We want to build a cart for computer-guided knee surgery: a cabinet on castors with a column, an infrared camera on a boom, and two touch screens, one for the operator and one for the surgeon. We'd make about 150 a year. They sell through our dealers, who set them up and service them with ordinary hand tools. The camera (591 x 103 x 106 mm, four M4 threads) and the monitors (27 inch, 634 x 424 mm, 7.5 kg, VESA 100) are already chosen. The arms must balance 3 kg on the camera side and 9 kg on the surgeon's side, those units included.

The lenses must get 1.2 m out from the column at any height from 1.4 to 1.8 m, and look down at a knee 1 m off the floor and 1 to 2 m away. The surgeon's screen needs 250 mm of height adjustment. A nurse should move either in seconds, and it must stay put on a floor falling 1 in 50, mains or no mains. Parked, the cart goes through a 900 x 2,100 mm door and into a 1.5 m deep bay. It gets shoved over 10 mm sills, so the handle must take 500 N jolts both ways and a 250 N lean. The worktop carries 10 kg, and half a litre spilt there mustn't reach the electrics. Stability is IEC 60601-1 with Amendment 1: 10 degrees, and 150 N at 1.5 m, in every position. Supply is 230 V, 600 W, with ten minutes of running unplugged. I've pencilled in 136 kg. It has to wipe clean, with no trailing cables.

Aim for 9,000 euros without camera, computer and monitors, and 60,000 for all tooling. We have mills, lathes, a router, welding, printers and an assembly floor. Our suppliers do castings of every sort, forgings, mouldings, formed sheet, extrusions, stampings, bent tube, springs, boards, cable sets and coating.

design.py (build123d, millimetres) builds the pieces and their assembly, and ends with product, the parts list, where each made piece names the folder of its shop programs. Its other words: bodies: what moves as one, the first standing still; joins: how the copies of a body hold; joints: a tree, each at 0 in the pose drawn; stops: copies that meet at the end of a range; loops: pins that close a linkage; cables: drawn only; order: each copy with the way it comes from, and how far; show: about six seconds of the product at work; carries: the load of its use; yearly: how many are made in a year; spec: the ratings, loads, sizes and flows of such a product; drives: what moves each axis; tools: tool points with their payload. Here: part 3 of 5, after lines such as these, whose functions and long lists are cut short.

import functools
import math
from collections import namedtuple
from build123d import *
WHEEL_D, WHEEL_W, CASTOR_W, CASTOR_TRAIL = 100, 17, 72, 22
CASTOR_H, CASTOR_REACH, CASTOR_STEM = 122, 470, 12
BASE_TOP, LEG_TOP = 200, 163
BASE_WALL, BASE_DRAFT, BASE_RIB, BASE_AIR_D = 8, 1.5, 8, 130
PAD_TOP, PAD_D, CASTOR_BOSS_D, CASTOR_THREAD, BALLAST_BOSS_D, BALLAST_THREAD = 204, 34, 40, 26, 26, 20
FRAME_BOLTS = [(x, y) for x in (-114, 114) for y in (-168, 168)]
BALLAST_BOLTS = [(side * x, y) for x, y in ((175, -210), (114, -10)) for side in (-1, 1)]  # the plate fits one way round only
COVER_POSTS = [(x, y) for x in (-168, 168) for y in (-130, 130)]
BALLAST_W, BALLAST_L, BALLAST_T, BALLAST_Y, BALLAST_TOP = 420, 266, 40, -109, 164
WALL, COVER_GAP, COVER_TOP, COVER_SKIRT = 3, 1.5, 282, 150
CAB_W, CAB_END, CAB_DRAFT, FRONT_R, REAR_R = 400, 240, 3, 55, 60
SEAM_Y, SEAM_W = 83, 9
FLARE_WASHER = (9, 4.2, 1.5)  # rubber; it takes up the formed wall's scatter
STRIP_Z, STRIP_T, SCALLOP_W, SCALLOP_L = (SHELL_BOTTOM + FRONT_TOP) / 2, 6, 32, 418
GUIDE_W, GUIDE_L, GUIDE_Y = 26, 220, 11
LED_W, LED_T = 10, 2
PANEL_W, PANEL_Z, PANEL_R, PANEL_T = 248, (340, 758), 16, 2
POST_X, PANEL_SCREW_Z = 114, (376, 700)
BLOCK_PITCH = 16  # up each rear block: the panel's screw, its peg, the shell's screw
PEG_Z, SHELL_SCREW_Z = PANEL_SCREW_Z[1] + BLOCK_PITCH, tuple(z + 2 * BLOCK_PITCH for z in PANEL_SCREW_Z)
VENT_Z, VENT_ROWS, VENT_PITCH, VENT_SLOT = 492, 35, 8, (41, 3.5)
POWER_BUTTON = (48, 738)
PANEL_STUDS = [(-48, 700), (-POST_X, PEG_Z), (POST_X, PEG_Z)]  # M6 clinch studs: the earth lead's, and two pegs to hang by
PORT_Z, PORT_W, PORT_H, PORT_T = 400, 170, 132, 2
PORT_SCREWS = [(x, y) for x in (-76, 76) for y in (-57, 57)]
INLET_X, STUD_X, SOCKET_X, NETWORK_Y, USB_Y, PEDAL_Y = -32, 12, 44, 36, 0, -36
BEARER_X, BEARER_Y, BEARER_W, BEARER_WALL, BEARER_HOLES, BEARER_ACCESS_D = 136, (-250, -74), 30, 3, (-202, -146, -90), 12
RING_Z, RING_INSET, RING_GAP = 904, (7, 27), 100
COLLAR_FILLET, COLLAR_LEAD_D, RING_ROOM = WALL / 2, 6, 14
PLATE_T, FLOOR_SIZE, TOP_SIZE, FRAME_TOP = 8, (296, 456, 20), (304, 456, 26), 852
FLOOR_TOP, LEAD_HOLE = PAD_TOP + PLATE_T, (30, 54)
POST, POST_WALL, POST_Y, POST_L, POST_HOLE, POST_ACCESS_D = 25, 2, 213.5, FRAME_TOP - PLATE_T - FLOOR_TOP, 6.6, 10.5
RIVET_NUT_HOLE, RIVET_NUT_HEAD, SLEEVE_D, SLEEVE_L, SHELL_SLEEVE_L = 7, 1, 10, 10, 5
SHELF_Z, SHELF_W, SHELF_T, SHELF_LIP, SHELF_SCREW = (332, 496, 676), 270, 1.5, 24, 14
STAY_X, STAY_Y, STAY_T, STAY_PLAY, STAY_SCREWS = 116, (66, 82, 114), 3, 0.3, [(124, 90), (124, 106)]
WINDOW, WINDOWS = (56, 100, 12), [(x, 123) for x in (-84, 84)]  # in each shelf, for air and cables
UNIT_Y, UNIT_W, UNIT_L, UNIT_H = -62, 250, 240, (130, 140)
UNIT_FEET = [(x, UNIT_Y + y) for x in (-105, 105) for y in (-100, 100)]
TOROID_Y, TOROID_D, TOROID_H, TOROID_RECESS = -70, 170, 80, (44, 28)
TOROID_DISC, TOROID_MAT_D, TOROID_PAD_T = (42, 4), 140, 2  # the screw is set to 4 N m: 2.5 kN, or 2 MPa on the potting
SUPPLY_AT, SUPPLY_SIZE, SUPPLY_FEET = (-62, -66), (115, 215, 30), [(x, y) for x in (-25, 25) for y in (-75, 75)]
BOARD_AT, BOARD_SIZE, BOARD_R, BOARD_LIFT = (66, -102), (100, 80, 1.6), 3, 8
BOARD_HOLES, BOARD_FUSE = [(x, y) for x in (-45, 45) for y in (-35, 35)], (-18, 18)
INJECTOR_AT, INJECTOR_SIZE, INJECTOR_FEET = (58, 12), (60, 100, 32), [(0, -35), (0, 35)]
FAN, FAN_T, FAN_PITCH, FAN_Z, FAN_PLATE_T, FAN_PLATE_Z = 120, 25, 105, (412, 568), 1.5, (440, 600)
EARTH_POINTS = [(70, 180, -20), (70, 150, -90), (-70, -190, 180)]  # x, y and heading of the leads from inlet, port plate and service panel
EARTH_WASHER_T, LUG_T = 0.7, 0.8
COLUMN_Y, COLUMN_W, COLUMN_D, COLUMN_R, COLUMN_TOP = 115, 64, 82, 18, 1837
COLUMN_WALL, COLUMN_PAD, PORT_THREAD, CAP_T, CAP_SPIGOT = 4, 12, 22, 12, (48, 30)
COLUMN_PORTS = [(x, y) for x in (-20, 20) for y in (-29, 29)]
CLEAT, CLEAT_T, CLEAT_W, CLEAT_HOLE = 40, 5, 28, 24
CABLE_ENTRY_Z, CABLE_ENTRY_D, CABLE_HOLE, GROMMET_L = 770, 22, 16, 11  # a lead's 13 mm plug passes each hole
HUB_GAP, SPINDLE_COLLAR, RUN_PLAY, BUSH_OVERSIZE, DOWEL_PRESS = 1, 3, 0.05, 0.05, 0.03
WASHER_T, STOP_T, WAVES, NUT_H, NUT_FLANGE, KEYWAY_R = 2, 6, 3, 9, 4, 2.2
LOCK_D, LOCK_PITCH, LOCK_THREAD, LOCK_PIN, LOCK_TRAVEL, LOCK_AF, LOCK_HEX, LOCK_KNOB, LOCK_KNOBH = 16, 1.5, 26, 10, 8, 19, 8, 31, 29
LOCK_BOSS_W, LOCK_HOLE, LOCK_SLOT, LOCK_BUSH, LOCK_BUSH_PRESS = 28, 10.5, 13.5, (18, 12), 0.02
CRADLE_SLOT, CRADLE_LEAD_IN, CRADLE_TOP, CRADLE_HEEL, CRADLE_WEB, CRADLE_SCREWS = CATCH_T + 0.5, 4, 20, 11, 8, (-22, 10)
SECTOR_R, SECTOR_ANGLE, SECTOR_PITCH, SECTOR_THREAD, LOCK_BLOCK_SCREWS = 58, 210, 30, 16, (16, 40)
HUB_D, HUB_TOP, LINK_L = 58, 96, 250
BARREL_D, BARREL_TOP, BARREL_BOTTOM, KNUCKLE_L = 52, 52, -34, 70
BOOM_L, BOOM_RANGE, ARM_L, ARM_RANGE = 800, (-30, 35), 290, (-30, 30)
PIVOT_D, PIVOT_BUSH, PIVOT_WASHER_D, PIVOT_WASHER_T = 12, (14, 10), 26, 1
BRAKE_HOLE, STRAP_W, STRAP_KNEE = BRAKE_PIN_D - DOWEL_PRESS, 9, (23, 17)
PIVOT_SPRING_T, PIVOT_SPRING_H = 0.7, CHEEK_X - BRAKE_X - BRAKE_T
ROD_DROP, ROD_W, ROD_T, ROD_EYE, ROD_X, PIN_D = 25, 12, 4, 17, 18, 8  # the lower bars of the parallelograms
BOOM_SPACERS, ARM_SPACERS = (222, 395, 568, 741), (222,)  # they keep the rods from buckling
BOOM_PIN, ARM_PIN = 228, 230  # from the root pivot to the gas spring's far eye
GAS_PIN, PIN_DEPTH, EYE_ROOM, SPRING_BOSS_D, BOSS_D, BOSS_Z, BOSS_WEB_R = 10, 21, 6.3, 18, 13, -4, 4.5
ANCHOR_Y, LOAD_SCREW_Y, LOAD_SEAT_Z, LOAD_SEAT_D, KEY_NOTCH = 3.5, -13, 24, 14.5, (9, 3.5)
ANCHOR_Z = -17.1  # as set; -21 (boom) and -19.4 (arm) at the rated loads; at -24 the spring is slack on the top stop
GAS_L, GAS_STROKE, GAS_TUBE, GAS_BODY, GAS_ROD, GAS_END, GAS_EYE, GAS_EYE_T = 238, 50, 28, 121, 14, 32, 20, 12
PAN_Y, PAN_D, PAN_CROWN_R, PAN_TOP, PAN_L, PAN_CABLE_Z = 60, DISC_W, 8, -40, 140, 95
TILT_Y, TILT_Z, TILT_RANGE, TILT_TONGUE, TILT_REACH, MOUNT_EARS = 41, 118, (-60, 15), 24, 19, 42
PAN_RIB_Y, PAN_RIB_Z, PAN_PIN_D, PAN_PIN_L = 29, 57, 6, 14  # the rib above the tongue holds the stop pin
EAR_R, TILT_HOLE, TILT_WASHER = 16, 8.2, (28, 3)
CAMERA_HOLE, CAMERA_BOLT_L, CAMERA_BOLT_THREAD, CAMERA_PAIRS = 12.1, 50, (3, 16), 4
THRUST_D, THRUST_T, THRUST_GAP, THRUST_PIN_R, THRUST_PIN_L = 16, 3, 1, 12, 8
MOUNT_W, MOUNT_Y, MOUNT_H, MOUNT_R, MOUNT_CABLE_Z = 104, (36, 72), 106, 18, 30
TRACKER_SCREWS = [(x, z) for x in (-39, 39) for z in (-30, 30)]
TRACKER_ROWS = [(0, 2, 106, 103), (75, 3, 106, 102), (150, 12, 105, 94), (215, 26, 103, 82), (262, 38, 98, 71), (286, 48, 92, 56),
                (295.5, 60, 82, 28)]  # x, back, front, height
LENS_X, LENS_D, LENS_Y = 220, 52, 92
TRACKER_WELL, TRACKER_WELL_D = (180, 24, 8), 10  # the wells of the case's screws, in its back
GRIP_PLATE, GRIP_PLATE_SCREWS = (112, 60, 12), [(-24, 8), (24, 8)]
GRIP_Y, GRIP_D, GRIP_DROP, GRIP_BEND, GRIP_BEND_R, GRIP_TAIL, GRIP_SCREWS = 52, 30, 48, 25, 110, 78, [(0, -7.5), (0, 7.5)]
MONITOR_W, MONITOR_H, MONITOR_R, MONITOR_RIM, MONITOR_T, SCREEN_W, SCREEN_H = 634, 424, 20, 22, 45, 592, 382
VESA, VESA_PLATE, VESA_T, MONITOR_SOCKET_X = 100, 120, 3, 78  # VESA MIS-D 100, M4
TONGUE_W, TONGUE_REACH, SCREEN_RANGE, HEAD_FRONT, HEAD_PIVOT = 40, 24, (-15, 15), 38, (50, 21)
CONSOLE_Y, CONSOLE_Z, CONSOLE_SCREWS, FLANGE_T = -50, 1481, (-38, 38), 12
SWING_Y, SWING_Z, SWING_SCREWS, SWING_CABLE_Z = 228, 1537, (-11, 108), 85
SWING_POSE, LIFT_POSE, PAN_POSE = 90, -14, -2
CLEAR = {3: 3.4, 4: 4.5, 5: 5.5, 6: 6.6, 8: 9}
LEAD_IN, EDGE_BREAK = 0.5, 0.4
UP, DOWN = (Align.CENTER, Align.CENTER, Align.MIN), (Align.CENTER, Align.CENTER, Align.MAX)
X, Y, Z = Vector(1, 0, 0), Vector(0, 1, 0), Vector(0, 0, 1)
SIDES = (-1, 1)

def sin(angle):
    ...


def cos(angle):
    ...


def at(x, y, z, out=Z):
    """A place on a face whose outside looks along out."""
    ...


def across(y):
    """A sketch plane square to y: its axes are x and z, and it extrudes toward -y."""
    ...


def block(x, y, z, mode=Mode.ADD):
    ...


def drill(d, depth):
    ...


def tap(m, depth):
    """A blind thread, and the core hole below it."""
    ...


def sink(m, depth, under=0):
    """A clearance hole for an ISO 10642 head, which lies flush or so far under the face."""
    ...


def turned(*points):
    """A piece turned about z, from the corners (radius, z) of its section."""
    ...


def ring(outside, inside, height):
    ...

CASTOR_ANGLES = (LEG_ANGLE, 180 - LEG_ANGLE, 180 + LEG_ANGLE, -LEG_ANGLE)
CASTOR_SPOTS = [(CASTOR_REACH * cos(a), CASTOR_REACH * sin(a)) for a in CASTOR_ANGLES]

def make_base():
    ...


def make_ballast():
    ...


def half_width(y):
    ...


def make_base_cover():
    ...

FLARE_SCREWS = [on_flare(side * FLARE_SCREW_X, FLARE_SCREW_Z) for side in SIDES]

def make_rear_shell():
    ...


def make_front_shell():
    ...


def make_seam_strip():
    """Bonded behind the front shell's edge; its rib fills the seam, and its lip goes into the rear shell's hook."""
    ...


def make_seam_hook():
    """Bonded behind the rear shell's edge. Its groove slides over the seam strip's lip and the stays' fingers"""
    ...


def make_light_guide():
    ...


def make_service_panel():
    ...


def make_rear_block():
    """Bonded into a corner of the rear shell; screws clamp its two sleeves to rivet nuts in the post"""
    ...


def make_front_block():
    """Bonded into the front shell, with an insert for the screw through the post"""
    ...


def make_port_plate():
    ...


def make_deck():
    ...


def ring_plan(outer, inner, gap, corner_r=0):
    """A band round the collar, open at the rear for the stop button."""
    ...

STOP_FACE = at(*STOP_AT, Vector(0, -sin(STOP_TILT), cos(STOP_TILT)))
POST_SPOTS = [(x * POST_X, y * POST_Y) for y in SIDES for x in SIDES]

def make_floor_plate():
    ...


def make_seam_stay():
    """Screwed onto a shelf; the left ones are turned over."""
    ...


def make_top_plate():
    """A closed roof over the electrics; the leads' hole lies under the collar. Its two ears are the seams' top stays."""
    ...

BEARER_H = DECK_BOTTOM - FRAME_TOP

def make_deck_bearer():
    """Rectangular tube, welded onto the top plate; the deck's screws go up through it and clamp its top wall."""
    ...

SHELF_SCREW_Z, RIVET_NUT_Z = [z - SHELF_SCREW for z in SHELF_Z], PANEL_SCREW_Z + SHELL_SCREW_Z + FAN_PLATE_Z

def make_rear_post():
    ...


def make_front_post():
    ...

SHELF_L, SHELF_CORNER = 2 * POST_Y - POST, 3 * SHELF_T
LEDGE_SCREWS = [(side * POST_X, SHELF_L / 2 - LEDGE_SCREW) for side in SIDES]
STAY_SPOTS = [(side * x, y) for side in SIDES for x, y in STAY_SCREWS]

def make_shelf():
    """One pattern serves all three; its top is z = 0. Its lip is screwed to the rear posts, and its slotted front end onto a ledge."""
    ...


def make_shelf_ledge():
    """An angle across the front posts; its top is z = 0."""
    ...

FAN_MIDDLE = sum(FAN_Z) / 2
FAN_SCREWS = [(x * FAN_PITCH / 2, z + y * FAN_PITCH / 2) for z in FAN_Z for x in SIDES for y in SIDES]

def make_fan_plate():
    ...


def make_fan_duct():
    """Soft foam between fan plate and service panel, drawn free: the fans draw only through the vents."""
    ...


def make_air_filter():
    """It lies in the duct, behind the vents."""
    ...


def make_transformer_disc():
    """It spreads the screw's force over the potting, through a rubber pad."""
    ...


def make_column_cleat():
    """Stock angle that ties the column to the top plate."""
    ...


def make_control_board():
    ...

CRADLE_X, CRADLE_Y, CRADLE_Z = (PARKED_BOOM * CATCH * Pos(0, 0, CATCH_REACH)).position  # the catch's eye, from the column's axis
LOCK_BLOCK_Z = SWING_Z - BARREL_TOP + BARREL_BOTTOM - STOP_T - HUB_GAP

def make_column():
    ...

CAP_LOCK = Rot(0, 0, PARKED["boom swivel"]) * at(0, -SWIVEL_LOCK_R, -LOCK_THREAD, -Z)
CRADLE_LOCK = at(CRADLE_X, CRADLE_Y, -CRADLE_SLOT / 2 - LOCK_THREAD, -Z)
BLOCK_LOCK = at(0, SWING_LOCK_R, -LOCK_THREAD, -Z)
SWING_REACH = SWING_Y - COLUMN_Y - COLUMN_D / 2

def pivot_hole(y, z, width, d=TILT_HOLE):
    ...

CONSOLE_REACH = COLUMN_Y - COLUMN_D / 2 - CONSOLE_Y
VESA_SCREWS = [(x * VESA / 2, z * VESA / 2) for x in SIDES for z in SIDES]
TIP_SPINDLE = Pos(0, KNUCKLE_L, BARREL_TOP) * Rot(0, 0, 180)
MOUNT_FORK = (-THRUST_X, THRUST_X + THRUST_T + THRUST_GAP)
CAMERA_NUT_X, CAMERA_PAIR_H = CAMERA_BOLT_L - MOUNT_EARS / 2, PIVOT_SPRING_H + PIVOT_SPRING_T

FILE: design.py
def make_camera_mount():
    """Its origin is the tilt pivot."""
    back, front = MOUNT_Y
    with BuildPart() as mount:
        with BuildSketch(across(front)):
            RectangleRounded(MOUNT_W, MOUNT_H, MOUNT_R)
        extrude(amount=front - back)
        fillet(mount.faces().sort_by(Axis.Y)[0].edges(), 5)
        with BuildSketch(Plane.YZ):
            Circle(EAR_R)
            Rectangle(back, 2 * EAR_R, align=(Align.MIN, Align.CENTER))
        extrude(amount=MOUNT_EARS / 2, both=True)
        block(MOUNT_FORK, (-EAR_R, TILT_REACH), (-EAR_R, EAR_R), Mode.SUBTRACT)
        with BuildSketch(across(front)):
            with Locations((0, 4)):
                RectangleRounded(62, MOUNT_H - 26, 10)
        extrude(amount=front - back - 6, mode=Mode.SUBTRACT)
        pivot_hole(0, 0, MOUNT_EARS, CAMERA_HOLE)
        for y, d in ((0, THRUST_D), (THRUST_PIN_R, BRAKE_HOLE)):
            with Locations(at(MOUNT_EARS / 2, y, 0, X)):
                drill(d, MOUNT_EARS / 2)
        with Locations(*[at(x, back, z, -Y) for x, z in TRACKER_SCREWS]):
            drill(8, front - back - 10)
            drill(CLEAR[4], front - back)
        with Locations(at(0, back, MOUNT_CABLE_Z, -Y)):
            drill(CABLE_HOLE + 4, 8)
        with Locations(*[at(x, GRIP_Y + y, -MOUNT_H / 2, -Z) for x, y in GRIP_PLATE_SCREWS]):
            tap(5, 10)
    return mount.part


def make_grip_plate():
    """Its origin is on the grip's axis, at the plate's top."""
    with BuildPart() as plate:
        with BuildSketch():
            with Locations((0, 4)):
                RectangleRounded(*GRIP_PLATE[:2], 20)
        extrude(amount=-GRIP_PLATE[2])
        fillet(plate.faces().sort_by(Axis.Z)[0].edges(), 5)
        with Locations(*GRIP_SCREWS):
            sink(6, GRIP_PLATE[2])
        with Locations(*[at(x, y, -GRIP_PLATE[2], -Z) for x, y in GRIP_PLATE_SCREWS]):
            sink(5, GRIP_PLATE[2])
    return plate.part


def make_grip():
    knee = (GRIP_BEND_R * (1 - cos(GRIP_BEND)), -GRIP_DROP - GRIP_BEND_R * sin(GRIP_BEND))
    with BuildPart() as grip:
        with BuildLine(Plane.YZ):
            Line((0, 0), (0, -GRIP_DROP))
            RadiusArc((0, -GRIP_DROP), knee, -GRIP_BEND_R)
            Line(knee, (knee[0] + GRIP_TAIL * sin(GRIP_BEND), knee[1] - GRIP_TAIL * cos(GRIP_BEND)))
        with BuildSketch():
            Circle(GRIP_D / 2)
        sweep()
        with Locations(Plane(grip.faces().filter_by(GeomType.PLANE).sort_by(Axis.Z)[0])):
            Sphere(GRIP_D / 2, 0, 90, align=UP)
        with Locations(*GRIP_SCREWS):
            drill(7, 16)
    return grip.part


# ---------------------------------------------------------------- standard parts

CAP_HEAD = {4: (7, 4, 3), 6: (10, 6, 5), 8: (13, 8, 6)}  # across, high, key
BUTTON_HEAD = {3: (5.7, 1.65, 2), 4: (7.6, 2.2, 2.5), 5: (9.5, 2.75, 3), 6: (10.5, 3.3, 4), 8: (14, 4.4, 5)}
NUT = {("ISO4032", 3): (5.5, 2.4), ("ISO4032", 6): (10, 5.2), ("ISO4035", 8): (13, 4), ("ISO10511", 4): (7, 5), ("ISO10511", 8): (13, 9.2),
       ("ISO10511", 10): (16, 11.4)}


def prism(flats, height):
    with BuildPart() as bar:
        with BuildSketch():
            RegularPolygon(flats / 2, 6, major_radius=False)
        extrude(amount=height)
    return bar.part


@functools.cache
def screw(name):
    """An ISO 4762, 7380 or 10642 socket screw, by its name."""
    standard, size = name.split(" M")
    m, length = map(int, size.split("x"))
    shank = [(0, -length), (0.4 * m, -length), (m / 2, 0.1 * m - length)]
    if standard == "ISO10642":
        top, key, head = 0, BUTTON_HEAD[m][2], [(m / 2, -0.62 * m), (1.12 * m, 0)]
    else:
        d, top, key = (CAP_HEAD if standard == "ISO4762" else BUTTON_HEAD)[m]
        head = [(m / 2, 0), (d / 2, 0)] + ([(d / 2, 0.9 * top), (0.45 * d, top)] if standard == "ISO4762"
                                           else [(d / 2, 0.15 * top), (0.42 * d, 0.55 * top), (0.62 * key, top)])
    with BuildPart() as bolt:
        add(turned(*shank, *head, (0, top)))
        with Locations((0, 0, top - 0.4 * m)):
            add(prism(key, m), mode=Mode.SUBTRACT)
    return bolt.part


def nut(standard, m):
    flats, height = NUT[standard, m]
    with BuildPart() as body:
        add(prism(flats, height * (0.72 if standard == "ISO10511" else 1)))
        Cylinder(0.45 * flats, height, align=UP)
        Cylinder(m / 2, height, align=UP, mode=Mode.SUBTRACT)
    return body.part


def make_camera_bolt():
    """ISO 7379; its origin is the shoulder's end."""
    (neck, end), r, head = CAMERA_BOLT_THREAD, PIVOT_D / 2, CAMERA_BOLT_L
    with BuildPart() as bolt:
        add(turned((0, -end), (4, -end), (5, 1 - end), (5, -neck), (4, -neck), (4, 0), (r, 0), (r, head), (9, head), (9, head + 7.3), (8.3, head + 8),
                   (0, head + 8)))
        with Locations((0, 0, head + 3)):
            add(prism(6, 5), mode=Mode.SUBTRACT)
    return bolt.part


def make_lock_bush():
    """DIN 179 A, with its mouth on z = 0."""
    bore, r, length = LOCK_HOLE / 2, (LOCK_BUSH[0] + LOCK_BUSH_PRESS) / 2, LOCK_BUSH[1]
    return turned((bore, -length), (r - LEAD_IN, -length), (r, 1 - length), (r, 0), (bore + 1, 0), (bore, -1))


def dowel(d, length):
    return turned((0, 0), (0.4 * d, 0), (d / 2, 0.1 * d), (d / 2, length - 0.1 * d), (0.4 * d, length), (0, length))


def plain_bush(d, wall, length):
    return ring(d + 2 * wall + BUSH_OVERSIZE, d, length)


def flanged_bush(d, wall, length, flange):
    r = (d + BUSH_OVERSIZE) / 2 + wall
    return turned((d / 2, wall - length), (r, wall - length), (r, 0), (flange / 2, 0), (flange / 2, wall), (d / 2, wall))


def disc_spring(outside, inside, thickness, fitted):
    """Drawn as fitted, lower than it stands free."""
    return turned((outside / 2, 0), (outside / 2, thickness), (inside / 2, fitted), (inside / 2, fitted - thickness))


def wave_washer(size):
    lift = (size.height - size.t) / 2
    rim = lambda d: Edge.make_spline([(d / 2 * cos(a), d / 2 * sin(a), lift + lift * cos(3 * a)) for a in range(0, 360, 10)], periodic=True)
    with BuildPart() as washer:
        extrude(Face.make_surface_from_curves(rim(size.inside), rim(size.outside)), size.t, dir=Z)
    return washer.part


def circlip(size):
    r = size.groove / 2
    with BuildPart() as clip:
        with BuildSketch():
            with Locations((0, 0.2 * size.width)):
                Circle(r + 0.8 * size.width)
            Rectangle(6 * size.hole, r + size.lug, align=(Align.CENTER, Align.MAX))
            Circle(r + size.lug, mode=Mode.INTERSECT)
            Circle(r, mode=Mode.SUBTRACT)
            Rectangle(2 * size.hole, r + size.lug, align=(Align.CENTER, Align.MAX), mode=Mode.SUBTRACT)
            with Locations(*[(side * 2 * size.hole, -math.sqrt((r + size.lug - size.hole) ** 2 - (2 * size.hole) ** 2)) for side in SIDES]):
                Circle(size.hole / 2, mode=Mode.SUBTRACT)
        extrude(amount=size.t)
    return clip.part


def make_earth_washer():
    """DIN 6798 A, drawn pressed flat; it locks the screw or nut on an earth lug."""
    with BuildPart() as washer:
        with BuildSketch():
            Circle(5.5)
            Circle(3.2, mode=Mode.SUBTRACT)
            with PolarLocations(5.5, 12):
                Rectangle(2.4, 0.5, mode=Mode.SUBTRACT)
        extrude(amount=EARTH_WASHER_T)
    return washer.part


def o_ring(inside, cord):
    with BuildPart() as seal:
        Torus((inside + cord) / 2, cord / 2)
    return seal.part


def make_edge_guard():
    """U profile round a shelf's window; the shelf's top is z = 0."""
    with BuildPart() as guard:
        for out, low, high, mode in ((2, -SHELF_T - 2, 2, Mode.ADD), (2, -SHELF_T, 0, Mode.SUBTRACT), (0, -SHELF_T, 0, Mode.ADD),
                                     (-2, -SHELF_T - 2, 2, Mode.SUBTRACT)):
            with BuildSketch(Plane.XY.offset(low)):
                RectangleRounded(WINDOW[0] + 2 * out, WINDOW[1] + 2 * out, WINDOW[2] + out)
            extrude(amount=high - low, mode=mode)
    return guard.part


def make_panel_stud():
    return turned((0, 0), (3, 0), (3, 9.4), (2.4, 10), (0, 10))


def insert(m, length):
    return turned((m / 2, 0), (m / 2, -length), (m / 2 + 0.5, -length), (m / 2 + 0.5, 0))


def make_clinch_nut():
    return turned((2.5, -0.9), (3.2, -0.9), (3.2, 0), (4.35, 0), (4.35, 2), (2.5, 2))


def make_rivet_nut():
    """Setting folds its neck to a collar behind the wall; drawn without the fold"""
    r = RIVET_NUT_HOLE / 2
    return turned((2.5, -12), (r - 0.4, -12), (r, -11.6), (r, 0), (5, 0), (5, RIVET_NUT_HEAD), (2.8, RIVET_NUT_HEAD), (2.8, -6.5), (2.5, -6.5))


def standoff(length):
    """Hexagon standoff M6, male below and female above."""
    with BuildPart() as pillar:
        add(prism(10, length))
        Cylinder(3, 10, align=DOWN)
        with Locations((0, 0, length)):
            drill(6, 12)
    return pillar.part


def make_ring_terminal():
    with BuildPart() as lug:
        Cylinder(5.5, LUG_T, align=UP)
        block((0, 9), (-2, 2), (0, LUG_T))
        with Locations(at(8, 0, 2.6, X)):
            Cylinder(2.6, 12, align=UP)
        Cylinder(3.2, 2, mode=Mode.SUBTRACT)
    return lug.part


# ---------------------------------------------------------------- bought units

AXLE = (CASTOR_TRAIL, 0, WHEEL_D / 2 - CASTOR_H)
PEDAL_PIVOT, PEDAL_THROW = (CASTOR_TRAIL + 34, 0, AXLE[2] + 17), 25


def make_castor_stem():
    return turned((0, -44), (7, -44), (7, -4), (17, -4), (17, 0), (CASTOR_STEM / 2, 0), (CASTOR_STEM / 2, 24), (0, 24))

def make_castor_hood():
    inner = CASTOR_W / 2 - WHEEL_W
    with BuildPart() as hood:
        with Locations((0, 0, -4)):
            Cylinder(23, 62, align=DOWN)
        fillet(hood.faces().sort_by(Axis.Z)[0].edges(), 8)
        with Locations(at(*AXLE, Y)):
            Cylinder(WHEEL_D / 2 + 2, CASTOR_W, mode=Mode.SUBTRACT)
        with BuildSketch(Plane.XZ):
            with Locations(AXLE[::2]):
                Circle(WHEEL_D / 2 - 5)
            Polygon((-14, -8), (-14, -60), (CASTOR_TRAIL, AXLE[2]), (CASTOR_TRAIL + 30, AXLE[2] + 33), (24, -8), align=None)
        extrude(amount=inner - 1, both=True)
        with Locations(at(*AXLE, Y)):
            Cylinder(6.05, CASTOR_W, mode=Mode.SUBTRACT)
        with Locations((0, 0, -4)):
            drill(14.1, 40.5)
        block((PEDAL_PIVOT[0] - 8, WHEEL_D), (-9, 9), (PEDAL_PIVOT[2] - 14, PEDAL_PIVOT[2] + 12), Mode.SUBTRACT)
        with Locations(at(*PEDAL_PIVOT, Y)):
            Cylinder(3.05, CASTOR_W, mode=Mode.SUBTRACT)
    return hood.part


def make_castor_wheels():
    r, outer = WHEEL_D / 2 - 7, CASTOR_W / 2
    return turned((0, -outer - 2), (r, -outer), (r, WHEEL_W - outer), (6, WHEEL_W - outer), (6, outer - WHEEL_W), (r, outer - WHEEL_W), (r, outer),
                  (0, outer + 2))


def make_castor_tyre():
    with BuildPart() as tyre:
        Cylinder(WHEEL_D / 2, WHEEL_W)
        fillet(tyre.edges().filter_by(GeomType.CIRCLE), 4)
        Cylinder(WHEEL_D / 2 - 7, WHEEL_W, mode=Mode.SUBTRACT)
    return tyre.part


def make_castor_pedal():
    with BuildPart() as pedal:
        with BuildSketch(Plane.XZ):
            Circle(6)
            Polygon((0, -4), (22, 0), (22, 6), (0, 4), align=None)
        extrude(amount=8.5, both=True)
        with Locations(at(0, 0, 0, Y)):
            Cylinder(3, 32)
        with BuildSketch(Plane.XZ):
            with Locations((31, 6)):
                SlotOverall(24, 9, rotation=15)
        extrude(amount=22, both=True)
    return pedal.part


def make_lock_body():
    with BuildPart() as body:
        Cylinder(LOCK_D / 2, LOCK_THREAD, align=(Align.CENTER, Align.CENTER, Align.MAX))
        chamfer(body.edges().group_by(Axis.Z)[0], 0.6 * LOCK_PITCH)
        with BuildSketch():
            RegularPolygon(LOCK_AF / 2, 6, major_radius=False)
        extrude(amount=LOCK_HEX)
        Cylinder(LOCK_PIN / 2 + 0.03, 4 * LOCK_THREAD, mode=Mode.SUBTRACT)
    return body.part


def make_lock_plunger():
    low, r = LOCK_HEX + 0.3, LOCK_KNOB / 2  # the knob's underside
    with BuildPart() as plunger:
        with Locations((0, 0, -LOCK_THREAD - LOCK_TRAVEL)):
            Cylinder(LOCK_PIN / 2, LOCK_THREAD + LOCK_TRAVEL + low + 1, align=(Align.CENTER, Align.CENTER, Align.MIN))
        chamfer(plunger.edges().group_by(Axis.Z)[0], 0.08 * LOCK_PIN)
        with BuildSketch(Plane.XZ):
            with BuildLine():
                neck = Spline((0.62 * r, low), (0.94 * r, low + 0.55 * LOCK_KNOBH), tangents=((-0.1, 1), (1, 0.9)))
                rim = ThreePointArc(neck @ 1, (r, low + 0.65 * LOCK_KNOBH), (0.93 * r, low + 0.76 * LOCK_KNOBH))
                crown = Spline(rim @ 1, (0, low + LOCK_KNOBH), tangents=((-0.6, 0.5), (-1, 0)))
                Polyline(crown @ 1, (0, low), neck @ 0)
            make_face()
        revolve(axis=Axis.Z)
    return plunger.part


def gas_eye():
    with BuildPart() as eye:
        with BuildSketch(Plane.YZ):
            Circle(GAS_EYE / 2)
            Rectangle(GAS_END, 0.8 * GAS_EYE, align=(Align.MIN, Align.CENTER))
            Circle(GAS_PIN / 2 + 0.05, mode=Mode.SUBTRACT)
        extrude(amount=GAS_EYE_T / 2, both=True)
    return eye.part


def make_gas_spring_rod():
    with BuildPart() as piston:
        add(gas_eye())
        with Locations(at(0, GAS_END, 0, Y)):
            Cylinder(GAS_ROD / 2, GAS_L - 2 * GAS_END - GAS_STROKE - 10, align=UP)
    return piston.part


def make_gas_spring_tube():
    with BuildPart() as tube:
        with Locations(at(0, GAS_END, 0, Y)):
            Cylinder(GAS_TUBE / 2, GAS_BODY, align=UP)
        fillet(tube.edges().filter_by(GeomType.CIRCLE), 3)
        with Locations(at(0, GAS_END + GAS_BODY, 0, Y)):
            drill(GAS_ROD + 0.1, GAS_BODY - 6)
        add(gas_eye())
    return tube.part


def make_tracker():
    """Its origin is the middle of its back."""
    rows = [(-x, *rest) for x, *rest in TRACKER_ROWS[:0:-1]] + TRACKER_ROWS
    with BuildPart() as bar:
        for x, back, front, height in rows:
            with BuildSketch(Plane.YZ.offset(x)):
                with Locations(((back + front) / 2, 0)):
                    RectangleRounded(front - back, height, 0.36 * min(front - back, height))
        loft()
        with BuildSketch(across(0)):
            RectangleRounded(MOUNT_W - 8, 84, 12)
        extrude(amount=-24)
        with Locations(*[at(x, 0, z, -Y) for x, z in TRACKER_SCREWS]):
            drill(4, 8)
        with Locations(at(0, 0, MOUNT_CABLE_Z, -Y)):
            drill(13, 8)
        with Locations(*[at(side * LENS_X, LENS_Y + 18, 0, Y) for side in SIDES]):
            drill(LENS_D, 18)
        with Locations(*[at(side * TRACKER_WELL[0], 0, TRACKER_WELL[2], -Y) for side in SIDES]):
            drill(TRACKER_WELL_D, TRACKER_WELL[1])
    return bar.part


def make_tracker_window():
    return turned((0, 0), (LENS_D / 2, 0), (LENS_D / 2, 6), (0, 7))


def make_monitor():
    """Its origin is the middle of its VESA face; the screen looks along +y."""
    with BuildPart() as case:
        with BuildSketch(across(MONITOR_T)):
            RectangleRounded(MONITOR_W, MONITOR_H, MONITOR_R)
        extrude(amount=MONITOR_RIM)
        fillet(case.edges().group_by(Axis.Y)[0] + case.edges().group_by(Axis.Y)[-1], 5)
        for y, width, height in ((MONITOR_T - MONITOR_RIM, MONITOR_W - 60, MONITOR_H - 60), (0, 420, 250)):
            with BuildSketch(across(y)):
                RectangleRounded(width, height, 40)
        loft()
        with BuildSketch(across(MONITOR_T)):
            Rectangle(SCREEN_W + 2, SCREEN_H + 2)
        extrude(amount=3, mode=Mode.SUBTRACT)
        with BuildSketch(across(0)):  # vents
            with GridLocations(280, 12, 2, 14):
                Rectangle(90, 4)
        extrude(amount=-2, mode=Mode.SUBTRACT)
        with Locations(*[at(x, 0, z, -Y) for x, z in VESA_SCREWS]):
            drill(4, 11)
        with Locations(at(MONITOR_SOCKET_X, 0, 0, -Y)):
            drill(13, 16)
    return case.part


def make_screen():
    with BuildPart() as glass:
        block((-SCREEN_W / 2, SCREEN_W / 2), (MONITOR_T - 3, MONITOR_T - 0.5), (-SCREEN_H / 2, SCREEN_H / 2))
    return glass.part


def make_plug():
    """A keyed, locking plug on a cable's end; it seats on z = 0."""
    return turned((0, 0), (6.5, 0), (6.5, 16), (4, 24), (0, 24))


UNIT_FRONT = UNIT_Y + UNIT_L / 2
UPS_SOCKETS = {"in": (-84, 30), "computer": (-84, 95), "supply": (-50, 95), "signal": (104, 95), "button": (104, 60)}
COMPUTER_SOCKETS = {"mains": (-84, 30), "console": (-84, 105), "arm": (-62, 105), "injector": (62, 105), "rail": (84, 105), "network": (84, 30),
                    "signal": (104, 30), "usb": (-64, 30), "pedal": (-70, 60)}


def unit(height, sockets):
    """A cased unit on a shelf, with its sockets at the front and its vents at the rear"""
    with BuildPart() as case:
        with BuildSketch():
            with Locations((0, UNIT_Y)):
                RectangleRounded(UNIT_W, UNIT_L, 6)
        extrude(amount=height)
        with BuildSketch(across(UNIT_Y - UNIT_L / 2)):
            with Locations((0, height / 2)):
                with GridLocations(16, 0, 13, 1):
                    Rectangle(6, height - 40)
        extrude(amount=-4, mode=Mode.SUBTRACT)
        with Locations(*[at(x, y, 0, -Z) for x, y in UNIT_FEET]):
            drill(4, 8)
        with Locations(*[at(x, UNIT_FRONT, z, Y) for x, z in sockets.values()]):
            drill(13, 10)
    return case.part


def make_backup_supply():
    return unit(UNIT_H[0], UPS_SOCKETS)


def make_computer():
    return unit(UNIT_H[1], COMPUTER_SOCKETS)


def make_transformer():
    with BuildPart() as toroid:
        Cylinder(TOROID_D / 2, TOROID_H, align=UP)
        fillet(toroid.edges().filter_by(GeomType.CIRCLE), 16)
        with Locations((0, 0, TOROID_H)):
            drill(*TOROID_RECESS)
            drill(CLEAR[8], TOROID_H)
    return toroid.part


def make_dc_supply():
    width, length, height = SUPPLY_SIZE
    with BuildPart() as case:
        Box(width, length, height, align=UP)
        block((-width / 2, width / 2), (length / 2 - 17, length / 2), (10, height), Mode.SUBTRACT)
        with Locations((0, length / 2 - 9, 10)):
            with GridLocations(9.5, 0, 9, 1):
                Box(8, 12, 10, align=UP)
        with Locations((0, -8, height)):
            with GridLocations(0, 14, 1, 12):
                Box(width - 24, 4, 2, mode=Mode.SUBTRACT)
        with Locations(*[at(x, y, 0, -Z) for x, y in SUPPLY_FEET]):
            drill(4, 5)
    return case.part


def make_injector():
    with BuildPart() as case:
        with BuildSketch():
            RectangleRounded(*INJECTOR_SIZE[:2], 4)
        extrude(amount=INJECTOR_SIZE[2])
        with Locations(*[at(x, y, 0, -Z) for x, y in INJECTOR_FEET]):
            drill(4, 8)
        with Locations(at(-14, 0, INJECTOR_SIZE[2]), *[at(side * 14, INJECTOR_SIZE[1] / 2, 16, Y) for side in SIDES]):
            drill(13, 10)
    return case.part


def make_fan_frame():
    with BuildPart() as frame:
        with BuildSketch():
            RectangleRounded(FAN, FAN, 6)
            Circle(57.8, mode=Mode.SUBTRACT)
            with GridLocations(FAN_PITCH, FAN_PITCH, 2, 2):
                Circle(2.15, mode=Mode.SUBTRACT)
        extrude(amount=FAN_T)
        with BuildSketch():
            Circle(21)
            Rectangle(FAN, 4)
            Rectangle(4, FAN)
        extrude(amount=3.4)
    return frame.part


def make_fan_rotor():
    with BuildPart() as rotor:
        with Locations((0, 0, 3.4)):
            Cylinder(21, FAN_T - 5, align=UP)
        with Locations(*[Rot(0, 0, k * 360 / 7) * Pos(37, 0, 14) * Rot(35, 0, 0) for k in range(7)]):
            Box(36, 26, 1.2)
    return rotor.part


def make_mains_inlet():
    with BuildPart() as inlet:
        with BuildSketch():
            RectangleRounded(31, 51.5, 2)
            SlotOverall(50, 12)
            with GridLocations(40, 0, 2, 1):
                Circle(CLEAR[3] / 2, mode=Mode.SUBTRACT)
        extrude(amount=3)
        with BuildSketch():
            RectangleRounded(27, 47, 1.5)
        extrude(amount=-24)
        block((-12.2, 12.2), (-21.6, -5.4), (-14, 3), Mode.SUBTRACT)
        for x, y in ((-7, -15), (0, -11), (7, -15)):
            block((x - 1, x + 1), (y - 2, y + 2), (-14, 0))
            block((x - 0.4, x + 0.4), (y - 2.4, y + 2.4), (-32, -24))
        block((-10, 10), (-3.5, 4), (3, 4))
        block((-10, 10), (7, 21), (3, 6.5))
    return inlet.part


def make_earth_stud():
    return turned((0, -16), (3, -16), (3, 0), (7, 0), (7, 5), (3, 5), (3, 19), (2, 20), (0, 20))


def data_socket(width, height):
    with BuildPart() as socket:
        add(turned((0, -22), (10, -22), (10, 0), (13, 0), (13, 3), (0, 3)))
        block((-width / 2, width / 2), (-height / 2, height / 2), (-10, 3), Mode.SUBTRACT)
    return socket.part


def make_network_socket():
    return data_socket(12, 8)  # RJ45


def make_usb_socket():
    return data_socket(12.5, 5.1)  # USB-A


def make_pedal_socket():
    return turned((0, -22), (8, -22), (8, 0), (10, 0), (10, 3), (5, 3), (5, -10), (0, -10))


def panel_nut(m, flats):
    with BuildPart() as body:
        add(prism(flats, 3))
        Cylinder(m / 2, 3, align=UP, mode=Mode.SUBTRACT)
    return body.part


def make_stop_body():
    return turned((0, -30), (7, -30), (7, -12), (8, -12), (8, 0), (11, 0), (11, 4), (5.05, 4), (5.05, -5), (0, -5))


def make_stop_head():
    return turned((0, -1), (5, -1), (5, 8), (15, 8), (15, 16), (12, 20), (0, 22))


def make_power_button():
    return turned((0, -22), (8, -22), (8, 0), (9, 0), (9, 2), (6.2, 2), (6, 2.4), (0, 2.4))


def make_side_light():
    with BuildPart() as strip:
        Box(LED_W, GUIDE_L - 30, LED_T, align=UP)
    return strip.part


def make_collar_light():
    with BuildPart() as strip:
        extrude(Pos(0, 0, RING_Z) * ring_plan(RING_INSET[1] - COLLAR_FILLET - LED_W, RING_INSET[1] - COLLAR_FILLET, RING_GAP + 12), LED_T)
    return strip.part


# ---------------------------------------------------------------- where everything stands

HALF_TURN, UPSIDE_DOWN = Rot(0, 0, 180), Rot(180, 0, 0)


class Arm:
    """The places of a spring arm's parts, from the face that carries its spindle."""

    def __init__(self, carrier, length, lift, pin, spacers):
        self.root = carrier * Pos(0, KNUCKLE_L, -BARREL_TOP)
        self.bar = self.root * Rot(lift, 0, 0)
        self.tip = self.root * Pos(0, length * cos(lift), length * sin(lift))
        self.pivots = (self.bar, self.bar * Pos(0, length))
        self.rod = self.root * Pos(0, 0, -ROD_DROP) * Rot(lift, 0, 0)
        self.rod_ends = (self.rod, self.rod * Pos(0, length))
        self.spacers = [self.rod * Pos(0, y) for y in spacers]
        self.anchor = self.root * Pos(0, ANCHOR_Y, ANCHOR_Z)
        self.pin = self.bar * Pos(0, pin, BOSS_Z)
        reach = (self.anchor.inverse() * self.pin).position
        self.spring, self.spring_length = self.anchor * Rot(math.degrees(math.atan2(reach.Z, reach.Y)), 0, 0), reach.length


def both(place, x, way=1):
    """Left and right of a place, looking outward, or inward."""
    return [place * at(side * x, 0, 0, side * way * X) for side in SIDES]


A1 = Pos(0, COLUMN_Y, COLUMN_TOP)
A2 = A1 * Pos(0, LINK_L)
BOOM = Arm(A2, BOOM_L, 0, BOOM_PIN, BOOM_SPACERS)
A4 = BOOM.tip * Pos(0, PAN_Y, PAN_TOP) * UPSIDE_DOWN
PAN_TUBE = A4 * HALF_TURN
A5 = BOOM.tip * Pos(0, PAN_Y + TILT_Y, PAN_TOP - TILT_Z)
TRACKER = A5 * Pos(0, MOUNT_Y[1])
GRIP = A5 * Pos(0, GRIP_Y, -MOUNT_H / 2)
SWING_HUB = Pos(0, SWING_Y, SWING_Z) * HALF_TURN
B1 = Pos(0, SWING_Y, SWING_Z) * Rot(0, 0, SWING_POSE)
ARM = Arm(B1, ARM_L, LIFT_POSE, ARM_PIN, ARM_SPACERS)
B3 = ARM.tip * TIP_SPINDLE
HEAD = B3 * Rot(0, 0, 180 + PAN_POSE)
B4 = HEAD * Pos(0, *HEAD_PIVOT)
M1 = Pos(0, CONSOLE_Y, CONSOLE_Z) * HALF_TURN
ARMS, SPINDLES, HUBS = (BOOM, ARM), (A1 * HALF_TURN, A2, B1, B3), (A1, A2 * HALF_TURN, SWING_HUB, HEAD)
PIVOTS = [pivot for arm in ARMS for pivot in arm.pivots]
CRADLE, LOCK_BLOCK = Pos(0, COLUMN_Y, CRADLE_Z), Pos(0, SWING_Y, LOCK_BLOCK_Z) * HALF_TURN
SECTOR = ARM.root * Pos(0, -KNUCKLE_L, BARREL_BOTTOM - STOP_T)
LOCKS = [SPINDLES[0] * CAP_LOCK, CRADLE * CRADLE_LOCK, LOCK_BLOCK * BLOCK_LOCK]
ROD_ENDS = [end for arm in ARMS for end in arm.rod_ends]
TILTS = (B4, M1)
CAMERA_SPRINGS = [A5 * at(CAMERA_NUT_X - rim * CAMERA_PAIR_H + side * nested * PIVOT_SPRING_T, 0, 0, side * X)
                  for rim in range(CAMERA_PAIRS - 1, 0, -2) for side, nested in ((-1, 1), (-1, 0), (1, 0), (1, 1))]
MONITORS = [pivot * Pos(0, TONGUE_REACH + VESA_T) for pivot in TILTS]
CASTORS = [Pos(x, y, CASTOR_H) * Rot(0, 0, angle) for (x, y), angle in zip(CASTOR_SPOTS, CASTOR_ANGLES)]
STRIPS = [Plane((side * (half_width(SEAM_Y + SEAM_W / 2) - WALL), SEAM_Y + SEAM_W / 2, STRIP_Z), (-side * sin(CAB_DRAFT), cos(CAB_DRAFT), 0),
                (side * cos(CAB_DRAFT), sin(CAB_DRAFT), 0)).location for side in SIDES]
HOOKS = [Plane((side * (half_width(SEAM_Y - SEAM_W / 2) - WALL), SEAM_Y - SEAM_W / 2, STRIP_Z), (side * sin(CAB_DRAFT), cos(CAB_DRAFT), 0),
               (side * cos(CAB_DRAFT), -sin(CAB_DRAFT), 0)).location for side in SIDES]
STAYS = [Pos(0, 0, z) * place for z in SHELF_Z for place in (Pos(0, 0, STAY_T) * Rot(0, 180, 0), Location())]
TOROID = Pos(0, TOROID_Y, FLOOR_TOP + TOROID_PAD_T)
TOROID_SEAT = TOROID * Pos(0, 0, TOROID_H - TOROID_RECESS[1])
PORT = at(0, CAB_END, PORT_Z, Y) * HALF_TURN
FRAME_END, SHELL_END = POST_Y + POST / 2, CAB_END - WALL
PANEL = at(0, -SHELL_END, sum(PANEL_Z) / 2, -Y)
POWER = at(POWER_BUTTON[0], -SHELL_END - PANEL_T, POWER_BUTTON[1], -Y)
FAN_Y = -FRAME_END - RIVET_NUT_HEAD
FANS = [at(0, FAN_Y + FAN_T, z, -Y) for z in FAN_Z]  # they blow inward
PANEL_SPOTS = [(side * POST_X, z) for side in SIDES for z in PANEL_SCREW_Z]
SHELL_SPOTS = [at(side * POST_X, FAN_Y, z, -Y) for side in SIDES for z in SHELL_SCREW_Z]
SHELF_SPOTS = [(x * POST_X, y, z) for z in SHELF_SCREW_Z for x in SIDES for y in SIDES]
BOARD_Z = SHELF_Z[2] - SHELF_T + BOARD_LIFT
BOARD_SPOTS = [(BOARD_AT[0] + x, BOARD_AT[1] + y) for x, y in BOARD_HOLES]
COVER_POST_L = COVER_TOP - WALL - PAD_TOP
TILT_SPRING_T, TILT_SPRING_H, TILT_DISCS = 0.9, 1, 2
STUDS = [at(x, -SHELL_END - PANEL_T, z, Y) for x, z in PANEL_STUDS]
CLEATS = [Pos(0, COLUMN_Y, FRAME_TOP - PLATE_T) * Rot(0, 180, turn) * Pos(0, COLUMN_D / 2) for turn in (0, 180)]
UNIT_SCREWS = [at(x, y, z - SHELF_T, -Z) for z in SHELF_Z[:2] for x, y in UNIT_FEET]
UNIT_SCREWS += [at(INJECTOR_AT[0] + x, INJECTOR_AT[1] + y, SHELF_Z[2] - SHELF_T, -Z) for x, y in INJECTOR_FEET]
BRACKET_SCREWS = [SWING_HUB * at(0, SWING_REACH - FLANGE_T, z, -Y) for z in SWING_SCREWS]
BRACKET_SCREWS += [M1 * at(0, FLANGE_T - CONSOLE_REACH, z, Y) for z in CONSOLE_SCREWS]
BRACKET_SCREWS += [CRADLE * at(0, COLUMN_D / 2 + FLANGE_T, z, Y) for z in CRADLE_SCREWS]
BRACKET_SCREWS += [LOCK_BLOCK * at(0, SWING_REACH - FLANGE_T, z, -Y) for z in LOCK_BLOCK_SCREWS]
CLINCH_NUTS = [at(x, y * (SHELF_L / 2 - SHELF_T), z, -y * Y) for x, y, z in SHELF_SPOTS]
CLINCH_NUTS += [at(x, y, z - 2 * SHELF_T, -Z) for z in SHELF_Z for x, y in LEDGE_SCREWS]
SHELF_SCREWS = [at(x, y * (SHELF_L / 2 + POST_WALL), z, y * Y) for x, y, z in SHELF_SPOTS] + [at(x, y, z) for z in SHELF_Z for x, y in LEDGE_SCREWS]
TERMINALS = [Pos(x, y, FLOOR_TOP) * Rot(0, 0, heading) for x, y, heading in EARTH_POINTS]
TERMINALS += [PORT * at(STUD_X, 0, 0, -Z) * Rot(0, 0, 90), STUDS[0] * Pos(0, 0, PANEL_T) * HALF_TURN]  # each on masked, bare metal
GROMMETS = [M1 * at(0, 20 - CONSOLE_REACH, 0, Y), PAN_TUBE * at(0, PAN_RIB_Y, PAN_CABLE_Z, -Y), HEAD * at(0, HEAD_FRONT, SWING_CABLE_Z, -Y)]
PLUGS = {
    **{f"backup {name}": at(x, UNIT_FRONT - 10, SHELF_Z[0] + z, Y) for name, (x, z) in UPS_SOCKETS.items()},
    **{f"computer {name}": at(x, UNIT_FRONT - 10, SHELF_Z[1] + z, Y) for name, (x, z) in COMPUTER_SOCKETS.items()},
    "injector out": at(INJECTOR_AT[0] - 14, INJECTOR_AT[1], SHELF_Z[2] + INJECTOR_SIZE[2] - 10),
    **{f"injector {name}": at(INJECTOR_AT[0] + side * 14, INJECTOR_AT[1] + INJECTOR_SIZE[1] / 2 - 10, SHELF_Z[2] + 16, Y)
       for name, side in zip(("power", "in"), SIDES)},
    "arm monitor": MONITORS[0] * at(MONITOR_SOCKET_X, 16, 0, -Y),
    "console monitor": MONITORS[1] * at(MONITOR_SOCKET_X, 16, 0, -Y),
    "tracker": TRACKER * at(0, 8, MOUNT_CABLE_Z, -Y),
}

SCREWS = {
    "Ballast screw": "ISO10642 M8x55", "Frame screw": "ISO4762 M8x20", "Cover screw": "ISO7380 M6x16", "Column foot screw": "ISO10642 M6x25",
    "Cleat screw": "ISO4762 M8x16",
    "Shelf screw": "ISO7380 M5x8", "Unit screw": "ISO7380 M4x8", "Supply screw": "ISO7380 M4x6", "Board screw": "ISO7380 M3x6",
    "Transformer screw": "ISO4762 M8x70", "Earth screw": "ISO7380 M6x10", "Stay screw": "ISO7380 M4x6",
    "Fan screw": "ISO7380 M4x35", "Fan plate screw": "ISO7380 M5x16", "Panel screw": "ISO7380 M5x25", "Front screw": "ISO7380 M5x12",
    "Port screw": "ISO7380 M4x12", "Inlet screw": "ISO7380 M3x10", "Shell screw": "ISO7380 M5x20", "Flare screw": "ISO7380 M4x10",
    "Deck screw": "ISO7380 M6x12", "Collar screw": "ISO4762 M4x30", "Cap screw": "ISO10642 M6x30", "Cross screw": "ISO10642 M5x12",
    "Cap cross screw": "ISO10642 M5x10",
    "Pan cross screw": "ISO10642 M5x16", "Lid screw": "ISO10642 M3x10",
    "Bracket screw": "ISO4762 M8x25", "Load screw": "ISO7380 M8x50", "Tie screw": "ISO4762 M4x25", "Pivot screw": "ISO10642 M5x16",
    "Rod screw": "ISO10642 M4x10", "Tilt bolt": "ISO4762 M8x65",
    "Monitor screw": "ISO7380 M4x12", "Tracker screw": "ISO4762 M4x16", "Grip screw": "ISO10642 M6x25",
    "Grip plate screw": "ISO10642 M5x20", "Catch screw": "ISO10642 M5x16", "Sector screw": "ISO10642 M8x20",
}


def copies(piece, places):
    """A piece, or a screw by its name, at each of the places."""
    piece = screw(SCREWS[piece]) if isinstance(piece, str) else piece
    return [place * piece for place in places]


def raised(places, z):
    return [place * Pos(0, 0, z) for place in places]


if __name__ == "__main__":
    assembly = Compound(children=[
        Location() * make_base(),  # Base-1
        *copies(make_castor_stem(), CASTORS),  # Castor stem
        *copies(make_castor_hood(), CASTORS),  # Castor hood
        *copies(make_castor_wheels(), [castor * at(*AXLE, Y) for castor in CASTORS]),  # Castor wheels
        *copies(make_castor_tyre(), [castor * at(*AXLE, Y) * Pos(0, 0, side * (CASTOR_W - WHEEL_W) / 2) for castor in CASTORS for side in SIDES]),  # Castor tyre
        *copies(make_castor_pedal(), [castor * Pos(PEDAL_PIVOT) for castor in CASTORS]),  # Castor pedal
        Pos(0, 0, BALLAST_TOP - BALLAST_T) * make_ballast(),  # Ballast-1
        *copies("Ballast screw", [at(x, y, BALLAST_TOP - BALLAST_T, -Z) for x, y in BALLAST_BOLTS]),  # Ballast screw
        *copies(standoff(COVER_POST_L), [Pos(x, y, PAD_TOP) for x, y in COVER_POSTS]),  # Cover standoff
        Location() * make_base_cover(),  # Base cover-1
        *copies(ring(18, 6.4, 1.6), [Pos(x, y, COVER_TOP) for x, y in COVER_POSTS]),  # Cover washer
        *copies("Cover screw", [Pos(x, y, COVER_TOP + 1.6) for x, y in COVER_POSTS]),  # Cover screw
        Pos(0, 0, PAD_TOP) * make_floor_plate(),  # Floor plate-1
        *copies(make_rear_post(), [Pos(x, y, FLOOR_TOP) for x, y in POST_SPOTS[:2]]),  # Rear post
        *copies(make_front_post(), [Pos(x, y, FLOOR_TOP) * HALF_TURN for x, y in POST_SPOTS[2:]]),  # Front post
        Pos(0, 0, FRAME_TOP - PLATE_T) * make_top_plate(),  # Top plate-1
        *copies(make_deck_bearer(), [Pos(side * BEARER_X, 0, FRAME_TOP + BEARER_H / 2) for side in SIDES]),  # Deck bearer
        *copies(make_rivet_nut(), [at(side * POST_X, -FRAME_END, z, -Y) for side in SIDES for z in RIVET_NUT_Z]),  # Rivet nut
        *copies("Frame screw", [at(x, y, BASE_TOP - BASE_WALL, -Z) for x, y in FRAME_BOLTS]),  # Frame screw
        *copies(make_shelf(), [Pos(0, 0, z) for z in SHELF_Z]),  # Shelf
        *copies(make_shelf_ledge(), [Pos(0, 0, z - SHELF_T) for z in SHELF_Z]),  # Shelf ledge
        *copies(make_clinch_nut(), CLINCH_NUTS),  # Clinch nut
        *copies(make_edge_guard(), [Pos(x, y, z) for z in SHELF_Z for x, y in WINDOWS]),  # Edge guard
        *copies("Shelf screw", SHELF_SCREWS),  # Shelf screw
        *copies(make_seam_stay(), STAYS),  # Seam stay
        *copies("Stay screw", [at(x, y, z - SHELF_T, -Z) for z in SHELF_Z for x, y in STAY_SPOTS]),  # Stay screw
        Pos(0, TOROID_Y, FLOOR_TOP) * ring(TOROID_MAT_D, CLEAR[8], TOROID_PAD_T),  # Transformer mat-1
        TOROID * make_transformer(),  # Transformer-1
        TOROID_SEAT * ring(TOROID_DISC[0], CLEAR[8], TOROID_PAD_T),  # Transformer pad-1
        TOROID_SEAT * Pos(0, 0, TOROID_PAD_T) * make_transformer_disc(),  # Transformer disc-1
        *copies("Transformer screw", raised([TOROID_SEAT], TOROID_PAD_T + TOROID_DISC[1])),  # Transformer screw
        *copies(make_ring_terminal(), TERMINALS),  # Ring terminal
        *copies(make_earth_washer(), raised(TERMINALS, LUG_T)),  # Earth washer
        *copies("Earth screw", raised(TERMINALS[:3], LUG_T + EARTH_WASHER_T)),  # Earth screw
        Pos(0, 0, SHELF_Z[0]) * make_backup_supply(),  # Backup supply-1
        Pos(0, 0, SHELF_Z[1]) * make_computer(),  # Computer-1
        Pos(*SUPPLY_AT, SHELF_Z[2]) * make_dc_supply(),  # DC supply-1
        Pos(*INJECTOR_AT, SHELF_Z[2]) * make_injector(),  # Injector-1
        *copies("Unit screw", UNIT_SCREWS),  # Unit screw
        *copies("Supply screw", [at(SUPPLY_AT[0] + x, SUPPLY_AT[1] + y, SHELF_Z[2] - SHELF_T, -Z) for x, y in SUPPLY_FEET]),  # Supply screw
        *copies(ring(4.2, 3, BOARD_LIFT), [Pos(x, y, SHELF_Z[2] - SHELF_T) for x, y in BOARD_SPOTS]),  # Board standoff
        Pos(*BOARD_AT, BOARD_Z) * make_control_board(),  # Control board-1
        *copies("Board screw", [Pos(x, y, BOARD_Z + BOARD_SIZE[2]) for x, y in BOARD_SPOTS]),  # Board screw
        at(0, FAN_Y, FAN_MIDDLE, -Y) * make_fan_plate(),  # Fan plate-1
        *copies(make_fan_frame(), FANS),  # Fan frame
        *copies(make_fan_rotor(), FANS),  # Fan rotor
        *copies("Fan screw", [at(x, FAN_Y - FAN_PLATE_T, z, -Y) for x, z in FAN_SCREWS]),  # Fan screw

        *copies(nut("ISO10511", 4), [at(x, FAN_Y + FAN_T, z, Y) for x, z in FAN_SCREWS] + [PORT * at(x, y, -WALL, -Z) for x, y in PORT_SCREWS]),  # Lock nut M4
        *copies("Fan plate screw", [at(side * POST_X, FAN_Y - FAN_PLATE_T, z, -Y) for side in SIDES for z in FAN_PLATE_Z]),  # Fan plate screw
        at(0, FAN_Y - FAN_PLATE_T, VENT_Z, -Y) * make_fan_duct(),  # Fan duct-1
        at(0, -SHELL_END, VENT_Z, Y) * make_air_filter(),  # Air filter-1
        *copies(make_plug(), PLUGS.values()),  # Plug
        Pos(0, COLUMN_Y, FLOOR_TOP) * make_column(),  # Column-1
        *copies(ring(CABLE_ENTRY_D, CABLE_ENTRY_D - 4, COLUMN_PAD), [at(0, COLUMN_Y - COLUMN_D / 2, CABLE_ENTRY_Z, Y), Pos(*LEAD_HOLE, FRAME_TOP - PLATE_T)]),  # Column grommet
        *copies("Column foot screw", [at(x, COLUMN_Y + y, PAD_TOP, -Z) for x, y in COLUMN_PORTS]),  # Column foot screw
        *copies(make_column_cleat(), CLEATS),  # Column cleat
        *copies("Cleat screw", [cleat * place for cleat in CLEATS for place in (at(0, CLEAT_HOLE, CLEAT_T), at(0, CLEAT_T, CLEAT_HOLE, Y))]),  # Cleat screw
        Location() * make_front_shell(),  # Front shell-1
        *copies(make_front_block(), [at(x, FRAME_END, z, -Y) for x, z in PANEL_SPOTS]),  # Front block
        *copies(insert(5, 10), [at(x, FRAME_END, z, -Y) for x, z in PANEL_SPOTS]),  # Insert M5
        *copies("Front screw", [at(x, FRAME_END - POST_WALL, z, -Y) for x, z in PANEL_SPOTS]),  # Front screw
        *copies(make_seam_strip(), STRIPS),  # Seam strip
        *copies(make_side_light(), [strip * Pos(GUIDE_Y, 0, -WALL) for strip in STRIPS]),  # Side light
        *copies(make_light_guide(), [strip * Pos(GUIDE_Y, 0) for strip in STRIPS]),  # Light guide
        PORT * make_port_plate(),  # Port plate-1
        *copies("Port screw", [PORT * Pos(x, y, PORT_T) for x, y in PORT_SCREWS]),  # Port screw
        PORT * Pos(INLET_X, 0, PORT_T) * make_mains_inlet(),  # Mains inlet-1
        *copies("Inlet screw", [PORT * Pos(INLET_X + side * 20, 0, PORT_T + 3) for side in SIDES]),  # Inlet screw
        *copies(nut("ISO4032", 3), [PORT * at(INLET_X + side * 20, 0, 0, -Z) for side in SIDES]),  # Inlet nut
        PORT * Pos(STUD_X, 0, PORT_T) * make_earth_stud(),  # Earth stud-1
        *copies(nut("ISO4032", 6), raised(TERMINALS[3:], LUG_T + EARTH_WASHER_T)),  # Stud nut
        PORT * Pos(SOCKET_X, NETWORK_Y, PORT_T) * make_network_socket(),  # Network socket-1
        PORT * Pos(SOCKET_X, USB_Y, PORT_T) * make_usb_socket(),  # USB socket-1
        PORT * Pos(SOCKET_X, PEDAL_Y, PORT_T) * make_pedal_socket(),  # Pedal socket-1
        *copies(panel_nut(20, 24), [PORT * at(SOCKET_X, y, 0, -Z) for y in (NETWORK_Y, USB_Y)]),  # Socket nut
        Location() * make_rear_shell(),  # Rear shell-1
        *copies(make_seam_hook(), HOOKS),  # Seam hook
        *copies(make_rear_block(), [Pos(x, -SHELL_END, z + BLOCK_PITCH) * Rot(0, 180 * (x < 0), 0) for x, z in PANEL_SPOTS]),  # Rear block
        *copies(ring(SLEEVE_D, 5.3, SLEEVE_L), [at(x, -SHELL_END, z, Y) for x, z in PANEL_SPOTS]),  # Panel sleeve
        *copies(ring(SLEEVE_D, 5.3, SHELL_SLEEVE_L), SHELL_SPOTS),  # Shell sleeve
        *copies("Shell screw", raised(SHELL_SPOTS, SHELL_SLEEVE_L)),  # Shell screw
        *copies(ring(*FLARE_WASHER), FLARE_SCREWS),  # Flare washer
        *copies("Flare screw", raised(FLARE_SCREWS, FLARE_WASHER[2])),  # Flare screw
        PANEL * make_service_panel(),  # Service panel-1
        *copies(make_panel_stud(), STUDS),  # Panel stud
        *copies("Panel screw", [at(x, -SHELL_END - PANEL_T, z, -Y) for x, z in PANEL_SPOTS]),  # Panel screw
        POWER * make_power_button(),  # Power button-1
        *copies(panel_nut(16, 19), [POWER * at(0, 0, -PANEL_T, -Z), STOP_FACE * at(0, 0, -WALL, -Z), PORT * at(SOCKET_X, PEDAL_Y, 0, -Z)]),  # Button nut
        Location() * make_deck(),  # Deck-1
